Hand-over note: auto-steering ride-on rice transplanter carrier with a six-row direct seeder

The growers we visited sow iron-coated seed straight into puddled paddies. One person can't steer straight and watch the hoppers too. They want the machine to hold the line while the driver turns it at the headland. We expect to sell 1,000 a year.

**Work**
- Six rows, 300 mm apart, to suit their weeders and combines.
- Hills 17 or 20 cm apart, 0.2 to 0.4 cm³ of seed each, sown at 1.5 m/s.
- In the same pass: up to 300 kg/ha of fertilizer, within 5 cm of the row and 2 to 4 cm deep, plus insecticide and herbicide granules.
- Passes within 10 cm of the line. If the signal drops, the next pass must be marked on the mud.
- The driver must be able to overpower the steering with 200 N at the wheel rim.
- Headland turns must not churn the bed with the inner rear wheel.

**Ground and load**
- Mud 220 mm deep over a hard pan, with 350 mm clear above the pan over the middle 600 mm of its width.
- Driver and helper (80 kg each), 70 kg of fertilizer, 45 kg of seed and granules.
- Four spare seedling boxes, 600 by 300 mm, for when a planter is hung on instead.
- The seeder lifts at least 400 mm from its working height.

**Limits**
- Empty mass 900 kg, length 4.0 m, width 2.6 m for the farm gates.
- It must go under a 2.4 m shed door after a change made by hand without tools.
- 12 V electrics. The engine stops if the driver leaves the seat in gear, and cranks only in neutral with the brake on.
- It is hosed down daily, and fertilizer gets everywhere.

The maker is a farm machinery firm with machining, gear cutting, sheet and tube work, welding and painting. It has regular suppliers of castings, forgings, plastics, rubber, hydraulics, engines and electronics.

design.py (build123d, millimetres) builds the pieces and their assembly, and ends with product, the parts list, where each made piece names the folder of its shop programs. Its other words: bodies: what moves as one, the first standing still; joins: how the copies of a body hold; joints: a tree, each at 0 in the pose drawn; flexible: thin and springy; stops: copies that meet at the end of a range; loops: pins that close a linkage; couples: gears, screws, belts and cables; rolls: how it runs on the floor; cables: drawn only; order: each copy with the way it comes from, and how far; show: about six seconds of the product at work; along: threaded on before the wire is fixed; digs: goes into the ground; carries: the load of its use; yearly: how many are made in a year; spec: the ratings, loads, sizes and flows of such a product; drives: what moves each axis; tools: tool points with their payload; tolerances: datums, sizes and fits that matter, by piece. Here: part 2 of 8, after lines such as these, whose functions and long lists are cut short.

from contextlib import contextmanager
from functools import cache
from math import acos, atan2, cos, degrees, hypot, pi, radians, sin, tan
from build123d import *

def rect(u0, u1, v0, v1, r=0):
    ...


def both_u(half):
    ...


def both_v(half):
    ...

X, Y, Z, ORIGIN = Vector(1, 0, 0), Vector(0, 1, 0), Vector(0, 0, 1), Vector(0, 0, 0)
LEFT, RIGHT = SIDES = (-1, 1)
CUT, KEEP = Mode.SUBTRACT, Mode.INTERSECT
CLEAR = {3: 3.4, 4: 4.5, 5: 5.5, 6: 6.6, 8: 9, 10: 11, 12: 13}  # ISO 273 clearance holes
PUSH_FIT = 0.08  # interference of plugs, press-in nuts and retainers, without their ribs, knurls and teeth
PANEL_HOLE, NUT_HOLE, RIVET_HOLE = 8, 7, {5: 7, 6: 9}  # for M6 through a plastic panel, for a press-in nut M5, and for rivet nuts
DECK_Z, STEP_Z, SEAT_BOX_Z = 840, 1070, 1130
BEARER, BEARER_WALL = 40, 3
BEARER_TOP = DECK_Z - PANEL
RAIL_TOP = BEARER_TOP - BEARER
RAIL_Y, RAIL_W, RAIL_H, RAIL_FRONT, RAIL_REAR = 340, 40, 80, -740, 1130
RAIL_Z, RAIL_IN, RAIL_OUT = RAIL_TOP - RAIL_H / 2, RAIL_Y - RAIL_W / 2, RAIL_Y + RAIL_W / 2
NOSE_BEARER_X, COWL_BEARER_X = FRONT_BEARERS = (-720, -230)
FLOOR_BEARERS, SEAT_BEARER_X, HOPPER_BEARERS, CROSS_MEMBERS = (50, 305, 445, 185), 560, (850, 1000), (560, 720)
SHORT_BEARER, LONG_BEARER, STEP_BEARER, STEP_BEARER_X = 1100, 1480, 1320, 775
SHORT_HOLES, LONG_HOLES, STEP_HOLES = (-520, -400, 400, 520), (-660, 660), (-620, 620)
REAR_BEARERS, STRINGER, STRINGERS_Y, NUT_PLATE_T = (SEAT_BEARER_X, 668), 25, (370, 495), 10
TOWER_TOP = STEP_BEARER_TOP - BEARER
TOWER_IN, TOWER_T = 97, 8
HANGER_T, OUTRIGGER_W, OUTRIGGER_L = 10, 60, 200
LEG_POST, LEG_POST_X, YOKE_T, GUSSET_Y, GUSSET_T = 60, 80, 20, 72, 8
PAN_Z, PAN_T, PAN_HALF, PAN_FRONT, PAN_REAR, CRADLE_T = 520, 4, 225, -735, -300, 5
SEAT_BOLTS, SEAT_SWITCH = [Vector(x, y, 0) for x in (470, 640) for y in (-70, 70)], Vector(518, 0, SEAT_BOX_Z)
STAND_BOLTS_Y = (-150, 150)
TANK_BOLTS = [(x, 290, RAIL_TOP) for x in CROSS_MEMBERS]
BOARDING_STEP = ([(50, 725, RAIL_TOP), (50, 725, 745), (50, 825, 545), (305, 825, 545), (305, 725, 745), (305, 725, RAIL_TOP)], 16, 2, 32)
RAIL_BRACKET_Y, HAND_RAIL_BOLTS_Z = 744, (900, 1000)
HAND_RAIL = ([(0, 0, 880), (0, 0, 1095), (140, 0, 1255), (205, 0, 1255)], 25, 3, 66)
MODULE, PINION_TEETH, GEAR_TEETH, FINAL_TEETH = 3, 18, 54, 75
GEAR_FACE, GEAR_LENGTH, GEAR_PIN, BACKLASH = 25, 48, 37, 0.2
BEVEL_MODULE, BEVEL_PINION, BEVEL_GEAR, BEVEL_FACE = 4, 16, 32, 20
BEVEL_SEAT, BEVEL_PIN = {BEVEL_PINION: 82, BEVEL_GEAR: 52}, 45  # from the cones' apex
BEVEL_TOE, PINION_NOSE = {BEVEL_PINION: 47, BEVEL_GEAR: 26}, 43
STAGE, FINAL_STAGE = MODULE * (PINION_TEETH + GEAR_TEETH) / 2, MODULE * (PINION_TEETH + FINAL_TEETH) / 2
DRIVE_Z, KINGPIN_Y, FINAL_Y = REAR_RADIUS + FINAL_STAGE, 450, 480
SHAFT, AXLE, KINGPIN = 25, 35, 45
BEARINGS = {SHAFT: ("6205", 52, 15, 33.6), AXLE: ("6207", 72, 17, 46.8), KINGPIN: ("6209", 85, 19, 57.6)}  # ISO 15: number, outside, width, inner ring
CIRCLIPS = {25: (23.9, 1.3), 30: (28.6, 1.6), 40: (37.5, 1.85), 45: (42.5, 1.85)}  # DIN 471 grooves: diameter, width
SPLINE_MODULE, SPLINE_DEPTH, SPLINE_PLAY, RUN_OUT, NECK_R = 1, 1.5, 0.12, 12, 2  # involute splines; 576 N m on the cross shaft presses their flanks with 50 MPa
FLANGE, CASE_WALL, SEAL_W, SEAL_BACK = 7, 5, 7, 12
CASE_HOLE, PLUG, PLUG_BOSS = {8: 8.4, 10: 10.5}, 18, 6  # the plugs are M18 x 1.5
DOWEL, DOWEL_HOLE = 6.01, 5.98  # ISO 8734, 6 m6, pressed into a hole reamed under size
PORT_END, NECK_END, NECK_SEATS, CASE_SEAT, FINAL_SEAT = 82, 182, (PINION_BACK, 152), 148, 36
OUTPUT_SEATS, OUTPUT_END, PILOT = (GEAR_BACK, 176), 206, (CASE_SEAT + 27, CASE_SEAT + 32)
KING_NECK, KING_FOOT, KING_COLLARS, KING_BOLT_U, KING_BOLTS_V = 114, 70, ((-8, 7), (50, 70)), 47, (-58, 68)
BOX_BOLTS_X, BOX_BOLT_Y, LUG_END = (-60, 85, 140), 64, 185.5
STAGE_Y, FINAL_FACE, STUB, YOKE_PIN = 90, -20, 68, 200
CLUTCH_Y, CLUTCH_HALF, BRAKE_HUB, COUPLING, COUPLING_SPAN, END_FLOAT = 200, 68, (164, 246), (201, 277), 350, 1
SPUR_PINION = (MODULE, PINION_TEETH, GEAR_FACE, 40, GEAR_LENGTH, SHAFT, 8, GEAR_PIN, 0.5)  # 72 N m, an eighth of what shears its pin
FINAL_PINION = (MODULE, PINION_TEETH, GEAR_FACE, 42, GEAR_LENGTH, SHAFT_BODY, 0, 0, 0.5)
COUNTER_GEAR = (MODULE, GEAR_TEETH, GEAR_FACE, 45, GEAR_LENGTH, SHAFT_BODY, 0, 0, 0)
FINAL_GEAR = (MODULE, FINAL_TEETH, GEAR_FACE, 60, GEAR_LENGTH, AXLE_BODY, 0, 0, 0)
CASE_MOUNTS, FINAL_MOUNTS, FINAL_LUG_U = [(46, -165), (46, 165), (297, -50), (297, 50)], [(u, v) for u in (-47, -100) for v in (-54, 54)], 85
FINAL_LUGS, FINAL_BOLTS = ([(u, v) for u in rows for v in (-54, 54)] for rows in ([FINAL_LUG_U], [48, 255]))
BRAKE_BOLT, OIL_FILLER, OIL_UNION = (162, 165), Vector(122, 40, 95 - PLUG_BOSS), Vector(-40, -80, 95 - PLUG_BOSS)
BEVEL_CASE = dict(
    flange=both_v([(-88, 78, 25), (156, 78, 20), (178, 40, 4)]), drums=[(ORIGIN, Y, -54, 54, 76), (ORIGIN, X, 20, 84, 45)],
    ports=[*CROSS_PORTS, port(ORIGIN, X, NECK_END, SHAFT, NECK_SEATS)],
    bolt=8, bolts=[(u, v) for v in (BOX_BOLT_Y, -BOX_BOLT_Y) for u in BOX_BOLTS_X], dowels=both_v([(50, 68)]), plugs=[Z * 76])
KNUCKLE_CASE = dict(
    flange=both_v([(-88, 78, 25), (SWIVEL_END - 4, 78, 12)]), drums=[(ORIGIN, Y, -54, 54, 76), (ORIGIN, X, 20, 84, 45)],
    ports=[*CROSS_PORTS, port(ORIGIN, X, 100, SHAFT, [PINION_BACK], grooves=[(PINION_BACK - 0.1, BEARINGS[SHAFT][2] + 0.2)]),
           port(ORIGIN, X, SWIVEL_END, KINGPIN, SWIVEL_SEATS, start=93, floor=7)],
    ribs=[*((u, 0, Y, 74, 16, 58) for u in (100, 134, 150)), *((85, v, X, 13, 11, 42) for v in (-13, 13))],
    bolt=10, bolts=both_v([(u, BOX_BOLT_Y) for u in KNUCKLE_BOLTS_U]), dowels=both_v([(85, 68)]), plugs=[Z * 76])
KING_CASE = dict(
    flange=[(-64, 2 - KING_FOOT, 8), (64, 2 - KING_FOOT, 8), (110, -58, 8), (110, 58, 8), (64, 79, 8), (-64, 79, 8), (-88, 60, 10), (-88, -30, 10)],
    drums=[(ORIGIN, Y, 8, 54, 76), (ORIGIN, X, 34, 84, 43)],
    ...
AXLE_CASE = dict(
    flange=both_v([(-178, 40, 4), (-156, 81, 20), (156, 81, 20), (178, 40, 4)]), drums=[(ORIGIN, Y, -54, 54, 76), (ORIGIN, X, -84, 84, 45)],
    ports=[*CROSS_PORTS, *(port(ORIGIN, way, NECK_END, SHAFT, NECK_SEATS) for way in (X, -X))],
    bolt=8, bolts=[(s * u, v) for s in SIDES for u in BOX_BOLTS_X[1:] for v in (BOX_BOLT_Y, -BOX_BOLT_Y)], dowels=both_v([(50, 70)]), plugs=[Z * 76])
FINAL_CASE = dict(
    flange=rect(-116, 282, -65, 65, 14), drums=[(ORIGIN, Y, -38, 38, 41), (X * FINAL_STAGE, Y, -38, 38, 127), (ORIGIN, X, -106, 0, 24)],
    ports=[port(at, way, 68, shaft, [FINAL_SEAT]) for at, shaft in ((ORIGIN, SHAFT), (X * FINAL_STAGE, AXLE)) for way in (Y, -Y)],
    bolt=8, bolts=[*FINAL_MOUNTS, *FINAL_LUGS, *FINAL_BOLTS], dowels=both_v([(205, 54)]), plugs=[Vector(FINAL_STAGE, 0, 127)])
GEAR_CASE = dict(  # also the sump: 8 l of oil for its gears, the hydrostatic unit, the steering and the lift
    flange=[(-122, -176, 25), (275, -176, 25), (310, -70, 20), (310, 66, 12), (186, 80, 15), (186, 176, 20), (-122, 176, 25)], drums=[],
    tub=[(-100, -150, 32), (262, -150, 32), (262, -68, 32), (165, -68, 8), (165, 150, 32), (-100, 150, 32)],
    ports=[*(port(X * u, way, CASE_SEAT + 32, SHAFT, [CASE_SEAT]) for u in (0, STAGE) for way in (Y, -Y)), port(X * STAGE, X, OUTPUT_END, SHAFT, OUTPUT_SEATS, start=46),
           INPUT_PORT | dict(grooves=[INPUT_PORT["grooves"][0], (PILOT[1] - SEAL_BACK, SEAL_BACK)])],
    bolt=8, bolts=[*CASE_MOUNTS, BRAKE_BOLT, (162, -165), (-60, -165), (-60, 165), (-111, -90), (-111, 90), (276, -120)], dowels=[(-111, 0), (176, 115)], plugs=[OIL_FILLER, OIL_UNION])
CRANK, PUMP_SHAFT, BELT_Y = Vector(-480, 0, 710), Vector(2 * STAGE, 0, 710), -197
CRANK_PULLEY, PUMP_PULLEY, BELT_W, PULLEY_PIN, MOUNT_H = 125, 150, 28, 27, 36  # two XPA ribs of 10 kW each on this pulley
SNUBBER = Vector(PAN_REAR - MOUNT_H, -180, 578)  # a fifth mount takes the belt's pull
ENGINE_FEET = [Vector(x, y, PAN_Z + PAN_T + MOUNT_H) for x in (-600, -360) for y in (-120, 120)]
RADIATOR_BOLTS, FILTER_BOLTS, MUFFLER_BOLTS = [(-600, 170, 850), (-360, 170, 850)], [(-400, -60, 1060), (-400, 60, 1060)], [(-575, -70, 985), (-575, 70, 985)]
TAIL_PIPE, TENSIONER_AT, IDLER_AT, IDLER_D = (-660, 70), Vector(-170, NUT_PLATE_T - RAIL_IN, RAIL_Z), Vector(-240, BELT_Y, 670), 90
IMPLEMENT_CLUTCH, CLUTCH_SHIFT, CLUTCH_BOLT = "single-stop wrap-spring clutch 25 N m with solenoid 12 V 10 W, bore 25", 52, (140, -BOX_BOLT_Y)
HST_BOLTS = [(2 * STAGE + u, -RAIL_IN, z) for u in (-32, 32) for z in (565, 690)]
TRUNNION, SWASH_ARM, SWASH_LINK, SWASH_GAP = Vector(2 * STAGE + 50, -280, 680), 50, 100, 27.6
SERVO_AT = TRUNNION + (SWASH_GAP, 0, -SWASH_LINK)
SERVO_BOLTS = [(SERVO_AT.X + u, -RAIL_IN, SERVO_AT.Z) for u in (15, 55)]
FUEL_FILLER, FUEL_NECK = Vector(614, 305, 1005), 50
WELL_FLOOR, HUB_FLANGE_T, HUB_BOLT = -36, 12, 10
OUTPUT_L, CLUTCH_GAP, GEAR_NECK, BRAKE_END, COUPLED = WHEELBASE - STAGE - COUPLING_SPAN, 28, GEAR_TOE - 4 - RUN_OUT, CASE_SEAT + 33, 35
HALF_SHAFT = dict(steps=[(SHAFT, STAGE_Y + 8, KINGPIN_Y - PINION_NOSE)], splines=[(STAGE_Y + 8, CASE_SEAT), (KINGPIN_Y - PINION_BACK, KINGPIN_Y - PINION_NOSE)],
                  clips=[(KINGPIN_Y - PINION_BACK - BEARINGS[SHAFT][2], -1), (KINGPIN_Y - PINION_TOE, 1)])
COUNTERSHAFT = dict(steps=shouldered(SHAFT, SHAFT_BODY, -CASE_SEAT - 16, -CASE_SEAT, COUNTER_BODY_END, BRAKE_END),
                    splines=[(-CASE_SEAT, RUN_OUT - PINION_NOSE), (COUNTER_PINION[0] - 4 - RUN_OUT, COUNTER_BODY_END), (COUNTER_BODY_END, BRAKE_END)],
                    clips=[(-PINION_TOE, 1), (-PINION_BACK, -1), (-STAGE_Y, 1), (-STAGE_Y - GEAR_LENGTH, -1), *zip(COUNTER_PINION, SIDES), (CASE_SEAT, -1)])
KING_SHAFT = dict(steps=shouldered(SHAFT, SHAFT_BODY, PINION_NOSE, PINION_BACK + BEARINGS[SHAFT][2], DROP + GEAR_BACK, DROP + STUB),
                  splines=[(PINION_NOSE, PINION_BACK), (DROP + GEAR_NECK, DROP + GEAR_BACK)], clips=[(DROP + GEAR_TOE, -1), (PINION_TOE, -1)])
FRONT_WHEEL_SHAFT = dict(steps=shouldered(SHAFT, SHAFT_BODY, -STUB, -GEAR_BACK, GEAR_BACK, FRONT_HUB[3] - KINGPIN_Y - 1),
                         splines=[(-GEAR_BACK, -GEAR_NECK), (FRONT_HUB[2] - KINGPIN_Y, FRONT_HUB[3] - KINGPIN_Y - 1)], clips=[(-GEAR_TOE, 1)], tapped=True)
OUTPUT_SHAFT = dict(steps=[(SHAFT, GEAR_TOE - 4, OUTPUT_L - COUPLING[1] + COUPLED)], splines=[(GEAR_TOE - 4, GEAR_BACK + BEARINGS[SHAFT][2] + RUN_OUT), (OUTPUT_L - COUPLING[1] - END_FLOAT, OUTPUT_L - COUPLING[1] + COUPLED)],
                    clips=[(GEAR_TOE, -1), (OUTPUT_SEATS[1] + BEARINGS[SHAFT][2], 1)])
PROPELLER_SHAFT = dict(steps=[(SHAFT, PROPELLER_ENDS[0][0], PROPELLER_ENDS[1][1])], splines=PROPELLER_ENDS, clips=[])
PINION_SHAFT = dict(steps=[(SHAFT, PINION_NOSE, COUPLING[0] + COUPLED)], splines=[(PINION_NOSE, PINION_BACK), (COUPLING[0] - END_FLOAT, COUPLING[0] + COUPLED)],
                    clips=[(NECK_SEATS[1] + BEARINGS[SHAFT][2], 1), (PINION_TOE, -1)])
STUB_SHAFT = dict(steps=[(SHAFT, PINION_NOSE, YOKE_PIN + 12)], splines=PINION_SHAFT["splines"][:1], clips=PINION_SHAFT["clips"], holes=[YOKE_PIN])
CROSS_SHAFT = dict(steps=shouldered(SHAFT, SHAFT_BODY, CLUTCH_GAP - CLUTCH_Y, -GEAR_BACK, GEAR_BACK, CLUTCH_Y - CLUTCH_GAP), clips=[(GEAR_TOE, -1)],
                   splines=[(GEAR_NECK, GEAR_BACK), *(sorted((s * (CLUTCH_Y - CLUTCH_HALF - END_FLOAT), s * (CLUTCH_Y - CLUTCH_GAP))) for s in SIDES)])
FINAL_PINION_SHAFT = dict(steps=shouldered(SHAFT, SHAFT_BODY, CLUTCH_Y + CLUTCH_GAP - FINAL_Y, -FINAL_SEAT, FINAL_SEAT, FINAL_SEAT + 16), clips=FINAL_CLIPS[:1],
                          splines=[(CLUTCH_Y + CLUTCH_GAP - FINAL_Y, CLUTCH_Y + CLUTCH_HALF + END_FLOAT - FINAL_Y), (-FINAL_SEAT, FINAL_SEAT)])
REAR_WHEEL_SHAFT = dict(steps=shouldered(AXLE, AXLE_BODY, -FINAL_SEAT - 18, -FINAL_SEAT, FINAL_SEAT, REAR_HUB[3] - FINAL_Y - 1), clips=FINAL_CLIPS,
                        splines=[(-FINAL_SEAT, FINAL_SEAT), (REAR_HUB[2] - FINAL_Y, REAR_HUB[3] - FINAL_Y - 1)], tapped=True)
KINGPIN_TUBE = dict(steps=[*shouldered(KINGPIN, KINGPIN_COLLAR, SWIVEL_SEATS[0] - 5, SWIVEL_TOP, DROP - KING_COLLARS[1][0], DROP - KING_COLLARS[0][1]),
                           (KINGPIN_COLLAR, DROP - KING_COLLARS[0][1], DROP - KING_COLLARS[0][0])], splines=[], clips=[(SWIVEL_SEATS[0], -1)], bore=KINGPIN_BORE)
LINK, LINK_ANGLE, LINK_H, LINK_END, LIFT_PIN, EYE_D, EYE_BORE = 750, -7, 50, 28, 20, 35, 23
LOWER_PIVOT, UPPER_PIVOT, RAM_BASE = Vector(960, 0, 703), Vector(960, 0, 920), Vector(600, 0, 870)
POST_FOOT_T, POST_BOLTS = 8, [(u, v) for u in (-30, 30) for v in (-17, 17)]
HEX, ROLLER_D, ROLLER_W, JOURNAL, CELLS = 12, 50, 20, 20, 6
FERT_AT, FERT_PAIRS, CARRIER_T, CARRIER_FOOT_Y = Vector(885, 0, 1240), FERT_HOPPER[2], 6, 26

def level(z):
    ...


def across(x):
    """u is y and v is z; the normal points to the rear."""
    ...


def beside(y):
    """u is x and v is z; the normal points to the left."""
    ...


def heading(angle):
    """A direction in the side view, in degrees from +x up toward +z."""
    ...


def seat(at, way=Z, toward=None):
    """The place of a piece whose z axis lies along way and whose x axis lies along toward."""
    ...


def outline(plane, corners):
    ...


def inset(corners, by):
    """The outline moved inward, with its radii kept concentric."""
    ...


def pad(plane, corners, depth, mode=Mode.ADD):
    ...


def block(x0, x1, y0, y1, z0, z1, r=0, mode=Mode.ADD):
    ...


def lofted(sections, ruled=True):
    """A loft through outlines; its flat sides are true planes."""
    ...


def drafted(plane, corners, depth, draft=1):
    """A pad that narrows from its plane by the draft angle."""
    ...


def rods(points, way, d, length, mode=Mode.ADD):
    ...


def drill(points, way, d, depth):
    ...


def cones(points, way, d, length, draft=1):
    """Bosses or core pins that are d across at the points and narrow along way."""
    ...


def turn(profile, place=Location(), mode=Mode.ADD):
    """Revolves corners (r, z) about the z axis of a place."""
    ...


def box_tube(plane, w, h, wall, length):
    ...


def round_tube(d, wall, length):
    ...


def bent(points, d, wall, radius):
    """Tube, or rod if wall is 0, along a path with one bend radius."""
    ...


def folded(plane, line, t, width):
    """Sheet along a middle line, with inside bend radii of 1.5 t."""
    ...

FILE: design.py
def bowl(rows, wall=0):
    """A tub through rows (z, x0, x1, half width, corner radius), from its closed end to its mouth. With wall: the room inside."""
    way, sections = 1 if rows[-1][0] > rows[0][0] else -1, []
    for k, row in enumerate(rows):
        spans = [(rows[i], rows[i + 1]) for i in (k - 1, k) if 0 <= i < len(rows) - 1]
        shift = 0 if not wall else wall if k == 0 else 0.5 if k == len(rows) - 1 else 0
        flare = [[sign * (b[i] - a[i]) / abs(b[0] - a[0]) for a, b in spans] for i, sign in ((1, -1), (2, 1), (3, 1))]
        front, rear, side = [wall * sum(hypot(1, f) for f in fs) / len(fs) - shift * fs[0] for fs in flare]
        sections.append((level(row[0] + way * shift), rect(row[1] + front, row[2] - rear, side - row[3], row[3] - side, max(row[4] - wall, 1))))
    return lofted(sections)


def flipped(points, side):
    """Points of the right side, for either side."""
    return [Vector(x, y * side, z) for x, y, z in points]


def paired(points):
    return [*flipped(points, LEFT), *flipped(points, RIGHT)]


def mirrored(shape, about=Plane.XZ):
    with BuildPart() as part:
        add(shape.mirror(about))
    return part.part


def tapped(points, way, d, depth, male=False):
    pitch = {3: 0.5, 4: 0.7, 5: 0.8, 6: 1, 8: 1.25, 10: 1.5, 12: 1.75, 18: 1.5}[d]
    return [{"male": male, "d": d, "pitch": pitch, "from": Vector(p), "to": Vector(p) + way * depth} for p in points]


# ---------------------------------------------------------------- fasteners

def shank(d, length):
    return [(0, -length), (0.4 * d, -length), (d / 2, 0.1 * d - length), (d / 2, 0)]


def hexagon(flats):
    return [(flats / cos(pi / 6) / 2 * cos(k * pi / 3), flats / cos(pi / 6) / 2 * sin(k * pi / 3)) for k in range(6)]


def make_cap_screw(d, length):
    head, key = {3: (5.5, 2.5), 4: (7, 3), 5: (8.5, 4), 6: (10, 5), 8: (13, 6), 10: (16, 8), 12: (18, 10)}[d]
    with BuildPart() as part:
        turn([*shank(d, length), (head / 2, 0), (head / 2, d), (0, d)])
        pad(level(d / 2), hexagon(key), d, CUT)
    return part.part


def make_button_screw(d, length):
    head, key = {5: (9.5, 3), 6: (10.5, 4)}[d]
    with BuildPart() as part:
        turn([*shank(d, length), (head / 2, 0), (head / 2, 0.15 * d), (0.4 * d, 0.55 * d), (0, 0.55 * d)])
        pad(level(0.2 * d), hexagon(key), d, CUT)
    return part.part


def make_panel_screw(d, length):
    with BuildPart() as part:
        with Locations(Z * 2):
            add(make_button_screw(d, length))
        rods([ORIGIN], Z, 3 * d, 2)
    return part.part


def make_rivet_nut(d):
    """Without the bulge that setting raises behind the wall"""
    r = RIVET_HOLE[d] / 2
    with BuildPart() as part:
        turn([(CLEAR[d] / 2, 0), (r, 0), (r, -11.5), (r - 0.5, -12), (d / 2, -12), (d / 2, -4), (CLEAR[d] / 2, -4)])
    return part.part


def make_press_in_nut():
    """Its head lies behind the wall, and the screw draws it tighter."""
    r = (NUT_HOLE + PUSH_FIT) / 2
    with BuildPart() as part:
        turn([(2.5, -2.4), (r - 0.3, -2.4), (r, -2.1), (r, 0.1), (5.5, 0.1), (5.5, 4.1), (2.5, 4.1)])
    return part.part


def make_jam_nut():
    with BuildPart() as part:
        pad(level(0), hexagon(18), 6)
        drill([ORIGIN], Z, 12, 6)
    return part.part


def make_tube_plug(d, wall):
    r = (d + PUSH_FIT) / 2 - wall
    with BuildPart() as part:
        turn([(0, -10), (r - 1, -10), (r, -8), (r, 0), (d / 2, 0), (d / 2, 4, 3), (0, 4)])
    return part.part


def make_grommet(hole, bore, sheet):
    r, lip = hole / 2, hole / 2 + 1.5
    with BuildPart() as part:
        turn([(bore / 2, -1.5), (lip, -1.5, 1), (lip, 0), (r, 0), (r, sheet), (r + 0.6, sheet), (r - 0.4, sheet + 2), (bore / 2, sheet + 2)])
    return part.part


def make_flange_screw():
    with BuildPart() as part:
        turn([*shank(6, 10), (7.1, 0), (7.1, 1.1), (0, 1.1)])
        pad(level(1.1), hexagon(10), 4.5)
    return part.part


def make_lock_nut(d, flats, body, height):
    with BuildPart() as part:
        pad(level(0), hexagon(flats), body)
        rods([ORIGIN], Z, flats - 1.5, height)
        drill([ORIGIN], Z, d, height)
    return part.part


def make_spring_pin(d, length):
    with BuildPart() as part:
        Cylinder(d / 2, length)
        chamfer(part.edges().filter_by(GeomType.CIRCLE), d / 10)
    return part.part


def make_circlip(d):
    groove, width = CIRCLIPS[d]
    with BuildPart() as part:
        turn(rect(groove / 2, d / 2 + 3.2, 0, width - 0.1))
        block(0, d, -1.5, 1.5, 0, width, mode=CUT)
    return part.part


def make_hub_bolt():
    with BuildPart() as part:
        turn([*shank(HUB_BOLT, 20), (22, 0), (22, 5), (0, 5)])
        pad(level(5), hexagon(16), 6.4)
    return part.part


def plug_body():
    turn([*shank(PLUG, 9), (12, 0), (12, 3), (0, 3)])
    pad(level(3), hexagon(17), 6)


def make_screw_plug():
    with BuildPart() as part:
        plug_body()
    return part.part


# ---------------------------------------------------------------- frame

def make_rail():
    with BuildPart() as part:
        box_tube(across(0), RAIL_W, RAIL_H, 4, RAIL_REAR - RAIL_FRONT)
    return part.part


def make_nut_plate():
    with BuildPart() as part:
        block(-46, 46, -30, 30, -NUT_PLATE_T, 0, 8)
        drill(POST_BOLTS, -Z, 6, NUT_PLATE_T)
    return part.part


def make_pedal_boss():
    with BuildPart() as part:
        rods([ORIGIN], Z, 20, BEARER)
        drill([Z * BEARER], -Z, 6, 18)
    return part.part


def stringer(start, end):
    """Carries the deck between two bearers."""
    with BuildPart() as part:
        box_tube(Plane((start + BEARER / 2, 0, BEARER_TOP - STRINGER / 2), Y, X), STRINGER, STRINGER, 2, end - start - BEARER)
    return part.part


def make_long_stringer():
    return stringer(*FRONT_BEARERS)


def make_short_stringer():
    return stringer(COWL_BEARER_X, FLOOR_BEARERS[0])


def bearer(length, holes):
    """A square tube along y with its top at z = 0, drilled for rivet nuts."""
    box_tube(Plane((0, length / 2, -BEARER / 2), X, -Y), BEARER, BEARER, BEARER_WALL, length)
    drill([(0, y, 0) for y in holes], -Z, RIVET_HOLE[6], BEARER_WALL)


def make_short_bearer():
    with BuildPart() as part:
        bearer(SHORT_BEARER, SHORT_HOLES)
        drill([(BEARER / 2, y, -BEARER / 2) for y in STAND_BOLTS_Y], -X, RIVET_HOLE[6], BEARER_WALL)
    return part.part


def make_long_bearer():
    with BuildPart() as part:
        bearer(LONG_BEARER, LONG_HOLES)
    return part.part


def make_step_bearer():
    with BuildPart() as part:
        bearer(STEP_BEARER, STEP_HOLES)
    return part.part


def make_hopper_bearer():
    with BuildPart() as part:
        bearer(SHORT_BEARER, [y + CARRIER_FOOT_Y for y in FERT_PAIRS])
    return part.part


def make_splash_plate():
    with BuildPart() as part:
        pad(across(-1), [(180, RAIL_TOP), (RAIL_OUT, RAIL_TOP), (RAIL_OUT, 690, 15), (742, 690, 25), (742, TOWER_TOP + 25), (180, TOWER_TOP + 25)], 2)
    return part.part


def make_cross_member():
    with BuildPart() as part:
        box_tube(beside(RAIL_IN), RAIL_W, RAIL_H, 3, 2 * RAIL_IN)
        drill([(0, TANK_BOLTS[0][1], RAIL_H / 2)], -Z, CLEAR[8], RAIL_H)
    return part.part


def make_outrigger():
    with BuildPart() as part:
        box_tube(beside(OUTRIGGER_L / 2), OUTRIGGER_W, RAIL_H, 4, OUTRIGGER_L)
    return part.part


def make_front_hanger():
    """A post behind the king case; peak traction bends it with 62 MPa."""
    foot = DRIVE_Z + KING_BOLTS_V[0] - YOKE_T / 2
    with BuildPart() as part:
        box_tube(level(foot), LEG_POST, LEG_POST, 4, RAIL_TOP - foot)
    return part.part


def make_hanger_yoke():
    """Reaches from the post round the kingpin's axis, and takes two of the king case's four bolts."""
    inner, outer = RAIL_OUT - KINGPIN_Y, RAIL_OUT + LEG_POST - KINGPIN_Y
    with BuildPart() as part:
        pad(level(-YOKE_T / 2), [(FLANGE, 60), (48, 60, 15), (125, outer + 14, 5), (125, outer), (LEG_POST_X, outer), (LEG_POST_X, inner), (60, inner, 10), (40, -60, 10), (FLANGE, -60),
                                 (FLANGE, -35), (36, -35, 24), (36, 35, 24), (FLANGE, 35)], YOKE_T)
        drill([(FLANGE, s * KING_BOLT_U, 0) for s in SIDES], X, 10, 28)
    return part.part


def make_rear_hanger():
    low, high, half = DRIVE_Z + 36, DRIVE_Z + 118, GUSSET_Y + GUSSET_T
    with BuildPart() as part:
        pad(across(-HANGER_T / 2), [(FINAL_Y + u, z, r) for u, z, r in both_u([(36, high, 15), (40, low, 5), (half, low, 5), (half, RAIL_TOP, 0)])], HANGER_T)
        drill([(-HANGER_T / 2, FINAL_Y + v, DRIVE_Z - u) for u, v in FINAL_MOUNTS], X, 8, HANGER_T)
    return part.part


def make_hanger_gusset():
    """Stands on edge behind each leg of the rear hanger; with all the peak torque on the rear wheels it bends with 90 MPa."""
    foot, under = DRIVE_Z - FINAL_LUG_U - 12, RAIL_TOP - RAIL_H
    with BuildPart() as part:
        pad(beside(GUSSET_T / 2), [(0, foot), (40, foot, 15), (100, under - 16, 40), (OUTRIGGER_W + 18, RAIL_TOP - 6, 8), (OUTRIGGER_W, RAIL_TOP - 6), (OUTRIGGER_W, under), (0, under)], GUSSET_T)
    return part.part


def make_hanger_lug():
    with BuildPart() as part:
        pad(across(-HANGER_T / 2), rect(42, GUSSET_Y + GUSSET_T, -12, 18, 3), HANGER_T)
        drill([(-HANGER_T / 2, FINAL_LUGS[1][1], 0)], X, 8, HANGER_T)
    return part.part


def make_case_post():
    with BuildPart() as part:
        rods([ORIGIN], Z, 22, RAIL_TOP - DRIVE_Z - FLANGE)
        drill([ORIGIN], Z, 8, 20)
    return part.part


def make_case_lug():
    """Carries a bevel case by the two bolts of its neck."""
    with BuildPart() as part:
        block(74, LUG_END, BOX_BOLT_Y - 12, TOWER_IN, -HANGER_T / 2, HANGER_T / 2)
        drill([(u, BOX_BOLT_Y, -HANGER_T / 2) for u in BOX_BOLTS_X[1:]], Z, 8, HANGER_T)
    return part.part


def make_tower_plate():
    foot, rear = DRIVE_Z + FLANGE, CROSS_MEMBERS[1] + RAIL_W / 2
    with BuildPart() as part:
        pad(beside(TOWER_T / 2), [(540, RAIL_TOP), (rear, RAIL_TOP), (rear, RAIL_TOP - RAIL_H), (860, foot, 10), (985, foot, 10), (1020, 760, 60), (1020, STEP_Z - BEARER), (825, STEP_Z - BEARER), (825, TOWER_TOP), (540, TOWER_TOP)], TOWER_T)
        pad(beside(TOWER_T / 2), [(670, 850, 20), (790, 850, 20), (860, 760, 20), (950, 760, 20), (900, 975, 25), (670, 975, 20)], TOWER_T, CUT)
        drill([p - Y * TOWER_T for p in (LOWER_PIVOT, UPPER_PIVOT, RAM_BASE)], Y, LIFT_PIN + 0.3, 2 * TOWER_T)
        drill([LOWER_PIVOT + (-45, -TOWER_T, -45), LOWER_PIVOT + (-70, -TOWER_T, -45)], Y, 6, 2 * TOWER_T)
    return part.part


def make_cradle_plate():
    with BuildPart() as part:
        pad(across(0), both_u([(240, PAN_Z - 6, 15), (RAIL_IN, 700, 10), (RAIL_IN, 790), (275, 790, 5), (225, 605, 30)]), CRADLE_T)
        for y in range(-140, 141, 70):
            pad(across(0), rect(y - 18, y + 18, 548, 566, 8), CRADLE_T, CUT)
        drill([(0, SNUBBER.Y, SNUBBER.Z)], X, CLEAR[8], CRADLE_T)
    return part.part


def make_engine_pan():
    with BuildPart() as part:
        folded(across(PAN_FRONT), both_u([(PAN_HALF, 705), (PAN_HALF, PAN_Z + PAN_T / 2)]), PAN_T, PAN_REAR - PAN_FRONT)
        drill([(p.X, p.Y, PAN_Z) for p in ENGINE_FEET], Z, CLEAR[8], PAN_T)
        drill([(CRANK.X, 0, PAN_Z)], Z, 60, PAN_T)
        drill([(*TAIL_PIPE, PAN_Z)], Z, 48, PAN_T)
    return part.part


def make_seat_post():
    with BuildPart() as part:
        box_tube(level(0), BEARER, BEARER, BEARER_WALL, SEAT_BOX_Z - STEP_Z - 6)
    return part.part


def make_seat_plate():
    with BuildPart() as part:
        block(450, 660, -135, 135, -6, 0, 12)
        block(495, 615, -60, 60, -6, 0, 20, CUT)
        drill(SEAT_BOLTS, -Z, CLEAR[8], 6)
    return part.part


def make_boarding_step():
    with BuildPart() as part:
        bent(*BOARDING_STEP)
    return part.part


def make_step_tread():
    teeth = [(90 - 7.5 * k, 9 if k % 2 else 15, 1.5) for k in range(25)]
    with BuildPart() as part:
        pad(beside(1.5), [(-90, 0), (90, 0), *teeth], 3)
    return part.part


def make_rail_bracket():
    with BuildPart() as part:
        box_tube(level(880), BEARER, 60, BEARER_WALL, TOWER_TOP - 880)
        drill([(0, 30, z) for z in HAND_RAIL_BOLTS_Z], -Y, 10.2, 60)
    return part.part


def make_crush_sleeve():
    """Takes the bolt's pull through the rail bracket"""
    with BuildPart() as part:
        round_tube(10, 1.5, 60)
    return part.part


def make_hand_rail():
    with BuildPart() as part:
        bent(*HAND_RAIL)
        drill([(0, -15, z) for z in HAND_RAIL_BOLTS_Z], Y, CLEAR[6], 30)
    return part.part


# ---------------------------------------------------------------- transmission and axles

def barrel(at, way, start, end, r, edge):
    """A drum with drafted ends."""
    lean = r * tan(radians(3))
    if r > 100 or r > 60 and start > 0:  # flat ends, because a wide cone has no draft near the split
        wedge = [(end + 2 * lean, -2 * r), (end - 2 * lean, 2 * r), (start + 2 * lean, 2 * r), (start - 2 * lean, -2 * r)]
        drum = Solid.make_cylinder(r, 200, Plane(at - Y * 100, -Z, Y)) & Solid.extrude(outline(across(at.X - r - 1), wedge), X * 2 * (r + 1))
        return drum.solid().fillet(edge, drum.edges().filter_by(GeomType.ELLIPSE))
    return Solid.revolve(outline(Plane.XZ, [(0, start), (r, start + lean, edge), (r, end - lean, edge), (0, end)]), 360, Axis.Z).moved(seat(at, way, -Z))


def case_rooms(case, wall):
    rooms = [barrel(at, way, start + wall, end - wall, r - wall, 9 - wall) for at, way, start, end, r in case["drums"]]
    if "tub" in case:
        rooms.append(lofted([(level(z), inset(case["tub"], by)) for z, by in ((-5, wall), (76 - 0.4 * wall, 3 + wall), (95 - wall, 22 + 0.4 * wall))]))
    return rooms


def case_bores(case, grow=0):
    """The bores as cast, 5 under the bearings' size."""
    return [Solid.make_cylinder((p["d"] - 5) / 2 + grow, p["end"] + 2 - p["start"] - p["floor"], Plane(p["at"] + p["way"] * (p["start"] + p["floor"]), -Z, p["way"]))
            if p["floor"] < 0 else barrel(p["at"], p["way"], p["start"] + p["floor"] - 1 - grow, p["end"] + 6, (p["d"] - 5) / 2 + grow, 1) for p in case["ports"]]


def plug_pins(case, grow=0):
    return cones([p - Z * 9 for p in case["plugs"]], Z, PLUG - 2.5 + 2 * grow, PLUG_BOSS + 9, 3)


def case_core(case):
    return case_rooms(case, 2) + case_bores(case, 0.02) + plug_pins(case, 0.02)


def case_seats(case):
    """The machined grooves for bearings and seals: (point, way, diameter, width)."""
    return [(p["at"] + p["way"] * s, p["way"], p["d"], width) for p in case["ports"] for s, width in p["grooves"]]


def case_casting(case):
    with BuildPart() as part:
        add(case_rooms(case, 0) + [barrel(p["at"], p["way"], p["start"], p["end"], p["d"] / 2 + p["wall"], 1.5) for p in case["ports"]])
        add(cones([p - Z * 4 for p in case["plugs"]], Z, 28, PLUG_BOSS + 4, 3))
        for u, v, way, foot, top, height in case.get("ribs", ()):
            add(lofted([(level(0), rect(-foot, foot, -2.8, 2.8)), (level(height), rect(-top, top, -1.4, 1.4))]).moved(seat((u, v, 0), Z, way)))
        block(-400, 400, -400, 400, -200, 0, mode=CUT)
        add(drafted(level(0), case["flange"], FLANGE, 1.5))
        add(case_rooms(case, CASE_WALL) + case_bores(case), mode=CUT)
        if "tub" in case:  # its bosses stand inward, so that it lies flat for milling
            add(cones([p + Z * 2 for p in case["plugs"]], -Z, 28, 7, 3))
        add(plug_pins(case), mode=CUT)
    return part.part


def case_half(case):
    with BuildPart() as part:
        add(case_casting(case))
        for at, way, d, width in case_seats(case):
            drill([at], way, d, width)
        drill(case["bolts"], Z, CASE_HOLE[case["bolt"]], FLANGE)
        drill(case["dowels"], Z, DOWEL_HOLE, FLANGE)
        drill([p + Z * PLUG_BOSS for p in case["plugs"]], -Z, PLUG, 15)
    return part.part


def make_bevel_case_half():
    return case_half(BEVEL_CASE)


def make_knuckle_case_half():
    return case_half(KNUCKLE_CASE)


@cache
def make_king_case():
    return case_half(KING_CASE)


def make_king_case_cover():
    return mirrored(make_king_case())


def make_axle_case_half():
    return case_half(AXLE_CASE)


def make_final_case_half():
    return case_half(FINAL_CASE)


@cache
def make_upper_gear_case():
    return case_half(GEAR_CASE)


def make_lower_gear_case():
    return mirrored(make_upper_gear_case())


def half_tooth(module, teeth, backlash, r):
    """Half the angle that a tooth spans at a radius; 20 degree pressure angle."""
    pitch = module * teeth / 2
    at_pitch, here = (acos(min(pitch * cos(radians(20)) / radius, 1)) for radius in (pitch, r))
    return (pi * module / 2 - backlash) / (2 * pitch) + tan(at_pitch) - at_pitch - tan(here) + here


def flank(module, teeth, backlash):
    """(radius, half angle of the tooth) at the root, the involute's start, its middle and the tip."""
    pitch = module * teeth / 2
    root, tip = pitch - 1.25 * module, pitch + module
    start = max(pitch * cos(radians(20)), root)
    return [(r, half_tooth(module, teeth, backlash, r)) for r in (root, start, 0.6 * start + 0.4 * tip, tip)]


def polar(r, angle):
    return Vector(r * cos(angle), r * sin(angle))


@cache
def toothed(module, teeth, backlash, phase=0):
    """The outline of a gear; phase 0.5 puts a gap on +x."""
    edges, side = [], flank(module, teeth, backlash)
    for k in range(teeth):
        middle = 2 * pi * (k + phase) / teeth
        up, down = [polar(r, middle - a) for r, a in side], [polar(r, middle + a) for r, a in side]
        edges += [Edge.make_three_point_arc(*up[1:]), Edge.make_line(up[3], down[3]), Edge.make_three_point_arc(*down[:0:-1]),
                  Edge.make_line(down[0], polar(side[0][0], middle + 2 * pi / teeth - side[0][1]))]
        if side[1][0] > side[0][0]:
            edges += [Edge.make_line(*up[:2]), Edge.make_line(*down[:2])]
    return Face(Wire(edges))


def spline_teeth(d):
    return round(d / SPLINE_MODULE) - 2


def spline_socket(d):
    """The broached outline of a hub for the spline of outside diameter d."""
    teeth = spline_teeth(d)
    side = [(r, half_tooth(SPLINE_MODULE, teeth, -2 * SPLINE_PLAY, r)) for r in (d / 2 - SPLINE_DEPTH, d / 2 + 0.1)]
    return [tuple(polar(r, 2 * pi * k / teeth - a))[:2] for k in range(teeth) for r, a in both_v(side)]


def splined_bore(d, end):
    """With a lead-in at its upper end."""
    r = d / 2 - SPLINE_DEPTH
    pad(level(0), spline_socket(d), end, CUT)
    turn([(0, end - 1), (r - 0.5, end - 1), (r + 0.5, end), (0, end)], mode=CUT)


def spur_gear(module, teeth, face, hub, length, bore, pin_d, pin_z, phase):
    """Teeth from z = 0, then a hub: splined, cross-pinned, or without a bore size for a hexagon shaft."""
    with BuildPart() as part:
        extrude(toothed(module, teeth, BACKLASH, phase), amount=face, dir=Z)
        turn([(0, face), (hub / 2, face), (hub / 2, length - 1), (hub / 2 - 1, length), (0, length)])
        if bore and pin_d:
            turn([(0, 0), (bore / 2 + 0.01, 0), (bore / 2 + 0.01, length - 0.5), (bore / 2 + 0.51, length), (0, length)], mode=CUT)
        else:
            pad(level(0), spline_socket(bore) if bore else hexagon(HEX + 0.1), length, CUT)
        if pin_d:
            drill([(-hub, 0, pin_z)], X, pin_d, 2 * hub)
    return part.part


def make_spur_pinion():
    return spur_gear(*SPUR_PINION)


def make_final_pinion():
    return spur_gear(*FINAL_PINION)


def make_counter_gear():
    return spur_gear(*COUNTER_GEAR)


def make_final_gear():
    return spur_gear(*FINAL_GEAR)


def make_bevel_gear(teeth, mate, spline=0):
    """Without a spline it has a plain bore and a cross pin."""
    r, z = BEVEL_MODULE * teeth / 2, BEVEL_MODULE * mate / 2
    cone, small, end = atan2(r, z), 1 - BEVEL_FACE / hypot(r, z), BEVEL_SEAT[teeth]
    pitch_point, outward = Vector(r, 0, z), Vector(cos(cone), 0, -sin(cone))
    side = [(q * sin(a), q * cos(a) - r / cos(cone)) for q, a in flank(BEVEL_MODULE, teeth / cos(cone), 2 * BACKLASH)[1:]]
    heel = [pitch_point + Y * u + outward * v for u, v in both_u([(side[0][0], -1.5 * BEVEL_MODULE), *side])]
    root = pitch_point - outward * 1.25 * BEVEL_MODULE
    ends = [[p * f for p in heel] for f in (0.995, small + 0.005)]
    tooth = Solid.make_loft([Wire([Edge.make_line(p[7], p[0]), Edge.make_line(*p[:2]), Edge.make_three_point_arc(*p[1:4]), Edge.make_line(*p[3:5]),
                                   Edge.make_three_point_arc(*p[4:7]), Edge.make_line(*p[6:])]) for p in ends], True)
    back, toe = root - outward * 1.5, root * small
    with BuildPart() as part:
        turn([(0, BEVEL_TOE[teeth]), (19, BEVEL_TOE[teeth]), (toe.X, toe.Z), (root.X, root.Z), (back.X, back.Z), (20, back.Z), (20, end - 1), (16.6, end - 1), (16.6, end), (0, end)])
        add([tooth.rotate(Axis.Z, 360 * (k + 0.5 * (teeth < mate)) / teeth) for k in range(teeth)])
        if spline:
            splined_bore(spline, end)
        else:
            drill([ORIGIN], Z, SHAFT, end)
            drill([(-21, 0, BEVEL_PIN)], X, 8, 42)
    return part.part


def shaft(d, start, end, holes):
    """Ground bar along z, with cross holes (z, diameter)."""
    with BuildPart() as part:
        rods([Z * start], Z, d, end - start)
        for z, size in holes:
            drill([(-d, 0, z)], X, size, 2 * d)
    return part.part


def girth(steps, z):
    return next(d for d, start, end in steps if start <= z <= end)


def clip_grooves(steps, clips):
    """(shaft's diameter, groove's diameter, from, to)"""
    return [(d, CIRCLIPS[d][0], *sorted((z, z + side * CIRCLIPS[d][1]))) for z, side in clips for d in [girth(steps, z + side)]]


def shaft_profile(steps, lead=1):
    """Corners (r, z) from end to end, with a lead-in at both."""
    (r0, z0), *between, (r1, z1) = [(d / 2, z) for d, *ends in steps for z in ends]
    return [(r0 - lead, z0), (r0, z0 + lead), *between, (r1, z1 - lead), (r1 - lead, z1)]


def spline_spans(steps, splines):
    """The toothed lengths, and the necks in which the hob runs out where the shaft goes on at full size: (shaft's diameter, root, from, to)."""
    spans, necks = [], []
    for low, high in splines:
        d = girth(steps, (low + high) / 2)
        first, last = (z - side * RUN_OUT * (steps[0][1] < z < steps[-1][2] and girth(steps, z + side) >= d) for z, side in ((low, -1), (high, 1)))
        root = d - 4.6 * SPLINE_MODULE
        spans.append((d, root, first, last))
        necks += [(d, root, *ends) for ends in ((low, first), (last, high)) if ends[0] < ends[1]]
    return spans, necks


def drive_shaft(steps, splines, clips, holes=(), tapped=False, bore=0):
    """Ground to k5 under its bearings."""
    start, end, (spans, necks) = steps[0][1], steps[-1][2], spline_spans(steps, splines)
    with BuildPart() as part:
        turn([(bore / 2, start), *shaft_profile(steps), (bore / 2, end)])
        for d, _, low, high in spans:
            gaps = Face(Wire.make_circle(d / 2 + 1), [toothed(SPLINE_MODULE, spline_teeth(d), 0).outer_wire().scale(0.999, about=ORIGIN)])
            extrude(Pos(0, 0, low) * gaps, amount=high - low, dir=Z, mode=CUT)
        for d, root, low, high in necks:
            teeth_end, shoulder = (high, low) if any(high == span[2] for span in spans) else (low, high)
            turn([(d, teeth_end), (root / 2, teeth_end), (root / 2, shoulder, NECK_R), (d, shoulder)], mode=CUT)
        for d, groove, low, high in clip_grooves(steps, clips):
            turn(rect(groove / 2, d / 2 + 1, low, high), mode=CUT)
        for z in holes:
            drill([(-SHAFT, 0, z)], X, 8, 2 * SHAFT)
        if tapped:
            drill([Z * end], -Z, HUB_BOLT, 28)
    return part.part


def make_half_shaft():
    return drive_shaft(**HALF_SHAFT)


def make_countershaft():
    return drive_shaft(**COUNTERSHAFT)


def make_king_shaft():
    return drive_shaft(**KING_SHAFT)


def make_front_wheel_shaft():
    return drive_shaft(**FRONT_WHEEL_SHAFT)


def make_output_shaft():
    return drive_shaft(**OUTPUT_SHAFT)


def make_propeller_shaft():
    return drive_shaft(**PROPELLER_SHAFT)


def make_pinion_shaft():
    return drive_shaft(**PINION_SHAFT)


def make_cross_shaft():
    return drive_shaft(**CROSS_SHAFT)


def make_final_pinion_shaft():
    return drive_shaft(**FINAL_PINION_SHAFT)


def make_rear_wheel_shaft():
    return drive_shaft(**REAR_WHEEL_SHAFT)


def make_stub_shaft():
    return drive_shaft(**STUB_SHAFT)


def make_kingpin_tube():
    """The king case grips its collars and the knuckle swivels on it, so the king shaft inside carries torque only.
    Weight and peak traction, 734 N m, bend it with 110 MPa and put 12.5 kN on bearings that bear 21.6 kN."""
    return drive_shaft(**KINGPIN_TUBE)


def make_bearing_ring(bore, inner):
    _, outside, width, ring = BEARINGS[bore]
    with BuildPart() as part:
        turn(rect(bore / 2, ring / 2, 0, width) if inner else rect(ring / 2 + 0.02, outside / 2, 0, width))
        balls = rect(ring / 2 - 1, ring / 2 + 1, width / 3, 2 * width / 3)  # the row of balls, in the inner ring's raceway
        turn(inset(balls, -0.02) if inner else balls, mode=CUT if inner else Mode.ADD)
    return part.part


def make_seal(bore, outside, lipped):
    """At its free size: ISO 6194 gives the rim 0.3 of interference, and each lip presses 0.8 on the shaft."""
    r = outside / 2 + 0.15
    lips = [(bore / 2 + (-0.8 if k % 2 else 0.4), SEAL_W - k * (SEAL_W - 3) / 6) for k in range(7)]
    with BuildPart() as part:
        turn([(r - 3, 0), (r, 0), (r, SEAL_W), *(lips if lipped else [(0, SEAL_W), (0, 3)]), (r - 3, 3)])
    return part.part


def make_axle_boot():
    with BuildPart() as part:
        round_tube(47, 3, KINGPIN_Y - KING_NECK - CASE_SEAT - 22)
    return part.part

def make_differential():
    """The carrier with its ring gear; it rides on the hubs of the two side gears."""
    end = STAGE_Y + GEAR_LENGTH
    with BuildPart() as part:
        extrude(Pos(0, 0, STAGE_Y) * toothed(MODULE, GEAR_TEETH, BACKLASH), amount=GEAR_FACE, dir=Z)
        turn([(0, -end), (21, -end), (21, -20), (50, -5, 15), (50, STAGE_Y), (21, STAGE_Y), (21, end), (0, end)])
        for s in SIDES:
            drill([Z * s * (STAGE_Y + 1.9)], Z * s, 33.1, GEAR_LENGTH)
    return part.part


def make_side_gear():
    """Its hub, in which the half shaft slides; the teeth inside the carrier are left out"""
    with BuildPart() as part:
        rods([Z * (STAGE_Y + 2)], Z, 33, CASE_SEAT - STAGE_Y - 2.1)
        pad(level(STAGE_Y + 5), spline_socket(SHAFT), CASE_SEAT, CUT)
        drill([Z * (CASE_SEAT - 9)], Z, SHAFT + 0.4, 9)
    return part.part


def make_spline_coupling():
    """Slides on both shafts, and so takes up the frame's tolerance between the two cases."""
    with BuildPart() as part:
        rods([Z * COUPLING[0]], Z, 40, COUPLING[1] - COUPLING[0])
        pad(level(0), spline_socket(SHAFT), COUPLING[1], CUT)
    return part.part


def make_distance_ring():
    with BuildPart() as part:
        round_tube(33.5, 1.7, FINAL_SEAT - FINAL_FACE - GEAR_LENGTH)
    return part.part


def make_oil_filler():
    """Comes up through the floor deck."""
    top = DECK_Z - DRIVE_Z - OIL_FILLER.Z - PLUG_BOSS
    with BuildPart() as part:
        plug_body()
        turn([(0, 9), (11, 9), (11, top - 12), (16, top - 8), (16, top + 12, 3), (0, top + 12)])
        drill([Z * -9], Z, 13, top + 9)
    return part.part


def make_oil_union():
    with BuildPart() as part:
        plug_body()
        block(-11, 11, -11, 11, 9, 32, 4)
        rods([Z * 20], X, 18, 30)
        drill([Z * -9], Z, 12, 33)
        drill([Z * 20], X, 11, 30)
    return part.part


def make_side_clutch():
    """Drawn engaged"""
    with BuildPart() as part:
        turn(both_v([(0, CLUTCH_HALF), (20, CLUTCH_HALF), (20, 36), (48, 34, 5)]))
        pad(level(-CLUTCH_HALF), spline_socket(SHAFT), 2 * CLUTCH_HALF, CUT)
    return part.part


def make_release_fork():
    """The pitman arm pulls its cable in a tight turn, and frees the inner rear wheel."""
    u, v = FINAL_BOLTS[0]
    with BuildPart() as part:
        turn(rect(48.05, 56, CLUTCH_Y - 5, CLUTCH_Y + 25), seat(ORIGIN, Y))
        block(-60, 0, 0, FINAL_Y, -60, 60, mode=CUT)
        pad(across(FLANGE), [(CLUTCH_Y, -50), (CLUTCH_Y + 40, -50), (CLUTCH_Y + 55, 11 - u), (FINAL_Y + v + 11, 11 - u), (FINAL_Y + v + 11, -u - 9), (FINAL_Y + v - 40, -u - 9), (CLUTCH_Y, -u - 17)], 8)
        drill([(FLANGE, FINAL_Y + v, -u)], X, 8.4, 8)
    return part.part


def make_implement_clutch():
    """Stops the seeder, with the cardan forks square, whenever the lift rises or the machine reverses."""
    u, v = CLUTCH_BOLT
    with BuildPart() as part:
        turn(rect(20.05, 38, YOKE_PIN + 8, YOKE_PIN + 36), seat(ORIGIN, X))
        pad(level(FLANGE), [(u - 12, v - 11), (YOKE_PIN + 30, v - 11, 10), (YOKE_PIN + 30, -30), (YOKE_PIN + 10, -30), (YOKE_PIN + 10, v + 11), (u - 12, v + 11)], 8)
        drill([(u, v, FLANGE)], Z, 8.4, 8)
    return part.part


def make_implement_clutch_hub():
    """Input and output hubs, drawn engaged"""
    start, out = YOKE_PIN - 12, YOKE_PIN + CLUTCH_SHIFT - 12
    with BuildPart() as part:
        turn([(0, start + 25), (SHAFT / 2, start + 25), (SHAFT / 2, start), (20, start), (20, out), (SHAFT / 2, out), (SHAFT / 2, out + 24), (0, out + 24)])
        drill([(-25, 0, YOKE_PIN + z) for z in (0, CLUTCH_SHIFT)], X, 8, 50)
    return part.part


def make_brake_housing():
    with BuildPart() as part:
        turn([(20.05, 184), (58, 184, 4), (58, 242, 8), (20.05, 242), (20.05, 223.1), (51, 223.1), (51, 202.9), (20.05, 202.9)], seat(ORIGIN, Y))
        block(BRAKE_BOLT[0] - STAGE - 14, BRAKE_BOLT[0] - STAGE + 12, 154, 200, FLANGE, FLANGE + 8)
        drill([(BRAKE_BOLT[0] - STAGE, BRAKE_BOLT[1], FLANGE)], Z, 8.4, 8)
    return part.part


def make_brake_hub():
    with BuildPart() as part:
        rods([Y * BRAKE_HUB[0]], Y, AXLE, BRAKE_HUB[1] - BRAKE_HUB[0])
        rods([Y * 184], Y, 40, BRAKE_HUB[1] - 184)
        rods([Y * 203], Y, 100, 20)  # the pack of discs
        pad(Plane(ORIGIN, X, Y), spline_socket(SHAFT), BRAKE_END + 2, CUT)
    return part.part


def make_hydrostatic_unit():
    with BuildPart() as part:
        pad(beside(-215), rect(2 * STAGE - 50, 2 * STAGE + 50, 540, 760, 22), RAIL_IN - 215)
        turn([(0, 215), (30, 215), (30, PILOT[1]), (25.98, PILOT[1]), (25.98, PILOT[0] + 0.2), (0, PILOT[0] + 0.2)], seat((2 * STAGE, 0, DRIVE_Z), -Y))  # its pilot lies in the gear case
        rods([(2 * STAGE, -268, 540)], -Z, 76, 70)  # oil filter
        drill([(2 * STAGE, -260, DRIVE_Z), PUMP_SHAFT - Y * 260], Y, SHAFT + 0.1, 90)
        drill([TRUNNION], -X, 18.1, 20)
        drill(HST_BOLTS, Y, 8, 20)
    return part.part


def make_hydrostatic_motor_shaft():
    return shaft(SHAFT, STAGE_Y, 260, [(STAGE_Y + GEAR_PIN, 8)])


def make_hydrostatic_pump_shaft():
    return shaft(SHAFT, -260 - BELT_Y, PULLEY_PIN + 9, [(PULLEY_PIN, 8)])


def make_square_stub():
    with BuildPart() as part:
        rods([Z * -20], Z, 18, 26)
        block(-5, 5, -5, 5, 6, 10.8, 1)
        drill([Z * 11], -Z, 6, 14)
    return part.part


def make_swash_servo():
    with BuildPart() as part:
        pad(across(SERVO_AT.X), rect(-RAIL_IN, SERVO_AT.Y + 30, SERVO_AT.Z - 35, SERVO_AT.Z + 35, 8), 70)
        rods([SERVO_AT + (42, 0, 35)], Z, 50, 75)
        drill([SERVO_AT], X, 18.1, 20)
        drill(SERVO_BOLTS, Y, 8, 20)
    return part.part


def make_swash_arm():
    with BuildPart() as part:
        block(-14, SWASH_ARM + 12, -12, 12, 6, 11, 11)
        block(-5.1, 5.1, -5.1, 5.1, 6, 11, 1, CUT)
        drill([(SWASH_ARM, 0, 6)], Z, 8.25, 5)
    return part.part


def make_swash_link():
    with BuildPart() as part:
        block(-11, SWASH_LINK + 11, -11, 11, -2.5, 2.5, 10)
        drill([Z * -2.5, (SWASH_LINK, 0, -2.5)], Z, 8.25, 5)
    return part.part


def make_clevis_pin(grip):
    with BuildPart() as part:
        turn([(0, 3), (7, 3), (7, 0), (4, 0), (4, -grip), (3, -grip), (3, -grip - 0.75), (4, -grip - 0.75), (4, -grip - 2.5), (3.5, -grip - 3), (0, -grip - 3)])
    return part.part


def make_e_clip():
    with BuildPart() as part:
        turn(rect(3, 6, 0, 0.7))
        block(0, 7, -2.6, 2.6, 0, 0.7, mode=CUT)
    return part.part


def make_engine():
    x, sole = CRANK.X, ENGINE_FEET[0].Z
    with BuildPart() as part:
        pad(beside(150), [(x + u, z, r) for u, z, r in both_u([(85, 548, 15), (110, 660, 30), (110, 780, 40), (80, 850, 20), (80, 950, 0), (95, 955, 0), (95, 1060, 8)])], 290)
        add(bowl([(1112, x - 55, x + 25, 115, 20), (1060, x - 70, x + 40, 130, 25)]))  # rocker cover
        turn([(0, -140), (135, -140), (135, -156, 6), (0, -156)], seat(CRANK, Y))  # flywheel housing
        rods([(x - 135, -110, 850)], Y, 110, 130)  # alternator
        rods([(x + 140, -130, 790)], Y, 76, 170)  # starter
        block(x + 70, x + 135, 40, 140, 850, 950, 8)  # injection pump with fuel solenoid
        rods([(x + 116, 50, 950)], Z, 36, 45)  # the governor's actuator
        pad(across(SNUBBER.X - 12), rect(SNUBBER.Y - 25, -110, sole + 1, SNUBBER.Z + 25, 6), 12)
        pad(beside(170), rect(x - 135, x + 135, 770, 900, 15), 22)  # timing case
        for y in (-120, 120):
            block(x - 145, x + 145, y - 20, y + 20, sole, sole + 12, 10)
        drill([CRANK - Y * 160], Y, SHAFT + 0.1, 60)
        drill(ENGINE_FEET, Z, 8, 12)
        drill([SNUBBER], -X, 8, 12)
        for points, way in ((RADIATOR_BOLTS, -Y), (FILTER_BOLTS, -Z), (MUFFLER_BOLTS, X)):
            drill(points, way, 8, 20)
    return part.part


def make_engine_crankshaft():
    return shaft(SHAFT, -18, -100 - BELT_Y, [(PULLEY_PIN, 8)])


def make_engine_mount():
    with BuildPart() as part:
        turn([(4, 0), (25, 0), (22, MOUNT_H / 2), (25, MOUNT_H), (4, MOUNT_H), (4, MOUNT_H + 12), (0, MOUNT_H + 12), (0, 16), (4, 16)])
    return part.part


def make_radiator():
    with BuildPart() as part:
        pad(beside(216), rect(-630, -330, 875, 1090, 8), 40)
        pad(beside(178), rect(-620, -340, 838, 880, 5), 8)
        rods([(-380, 196, 1090)], Z, 32, 22)
        pad(beside(176), rect(-535, -335, 945, 1085, 6), 24)  # oil cooler
        for x in range(-610, -345, 20):
            block(x, x + 10, 212, 216, 900, 1065, mode=CUT)
        drill(RADIATOR_BOLTS, Y, CLEAR[8], 8)
    return part.part


def make_air_cleaner():
    with BuildPart() as part:
        turn([(0, -110), (52, -110, 10), (52, 110, 10), (0, 110)], seat((-325, 0, 1110), Y))
        block(-412, -325, -75, 75, 1060, 1068, 5)
        drill(FILTER_BOLTS, Z, CLEAR[8], 8)
    return part.part


def make_muffler():
    with BuildPart() as part:
        turn([(0, -100), (42, -100, 10), (42, 100, 10), (0, 100)], seat((-630, 0, 1042), Y))
        pad(across(-583), rect(-85, 85, 972, 1045, 6), 8)
        rods([(-583, 0, 1028)], -X, 30, 20)
        rods([(*TAIL_PIPE, 1040)], -Z, 28, 1060 - PAN_Z)
        drill(MUFFLER_BOLTS, -X, CLEAR[8], 8)
    return part.part


def make_pulley(d):
    """Its two grooves, and the belt's two ribs, are drawn as one"""
    r, half = d / 2, BELT_W / 2
    with BuildPart() as part:
        turn(both_v([(SHAFT / 2, half + 3.5), (r + 4, half + 3.5), (r + 4, half + 1.5), (r - 5, half)]))
        turn(rect(SHAFT / 2, 20, 0, PULLEY_PIN + 9))
        drill([(-25, 0, PULLEY_PIN)], X, 8, 50)
    return part.part


def make_belt():
    with BuildPart() as part:
        wheels = [(Vector(at.X, BELT_Y - BELT_W / 2, at.Z), d / 2) for at, d in ((CRANK, CRANK_PULLEY), (IDLER_AT, IDLER_D + 10), (PUMP_SHAFT, PUMP_PULLEY))]
        leaves = [degrees(atan2((b - a).Z, (b - a).X) - acos((ra - rb) / (b - a).length)) for (a, ra), (b, rb) in zip(wheels, wheels[1:] + wheels)]
        for grow, mode in ((5, Mode.ADD), (-5, CUT)):
            arcs = [[at + heading(leaves[k - 1] + f * ((leaves[k] - leaves[k - 1]) % 360)) * (r + grow) for f in (0, 0.5, 1)] for k, (at, r) in enumerate(wheels)]
            run = Wire([edge for k, arc in enumerate(arcs) for edge in (Edge.make_line(arcs[k - 1][2], arc[0]), Edge.make_three_point_arc(*arc))])
            extrude(Face(run), amount=BELT_W, dir=Y, mode=mode)
    return part.part


def make_belt_tensioner():
    """Presses the slack lower run downward; lifting it frees the belt."""
    elbow, wrist = (Vector(p.X, BELT_Y - 42, p.Z) for p in (TENSIONER_AT, IDLER_AT))
    with BuildPart() as part:
        pad(Plane(TENSIONER_AT, X, Y), rect(-42, 42, -28, 28, 8), 8)
        rods([TENSIONER_AT], Y, 46, elbow.Y - TENSIONER_AT.Y)
        pad(Plane(elbow, wrist - elbow, Y), rect(-20, (wrist - elbow).length + 20, -20, 20, 18), 10)
        rods([wrist], Y, 20, 42)
        drill([TENSIONER_AT + (u, 0, v) for u, v in POST_BOLTS], Y, CLEAR[6], 8)
    return part.part


def make_tensioner_roller():
    with BuildPart() as part:
        turn([(0, 0), (10.05, 0), (10.05, -18), (IDLER_D / 2, -18, 2), (IDLER_D / 2, 18, 2), (0, 18)])
    return part.part


def make_pump_hanger():
    with BuildPart() as part:
        pad(beside(-RAIL_IN), [(165, RAIL_TOP - RAIL_H), (165, 548, 12), (368, 548, 12), (368, 610, 20), (290, RAIL_TOP - RAIL_H)], 8)
        drill([*HST_BOLTS, *SERVO_BOLTS], -Y, CLEAR[8], 8)
    return part.part


def make_fuel_tank():
    with BuildPart() as part:
        block(542, 810, 120, 470, RAIL_TOP, FUEL_FILLER.Z, 30)
        fillet(part.edges().group_by(Axis.Z)[-1], 18)
        rods([FUEL_FILLER], Z, FUEL_NECK - 6, 18)
        drill(TANK_BOLTS, Z, 8, 14)
    return part.part
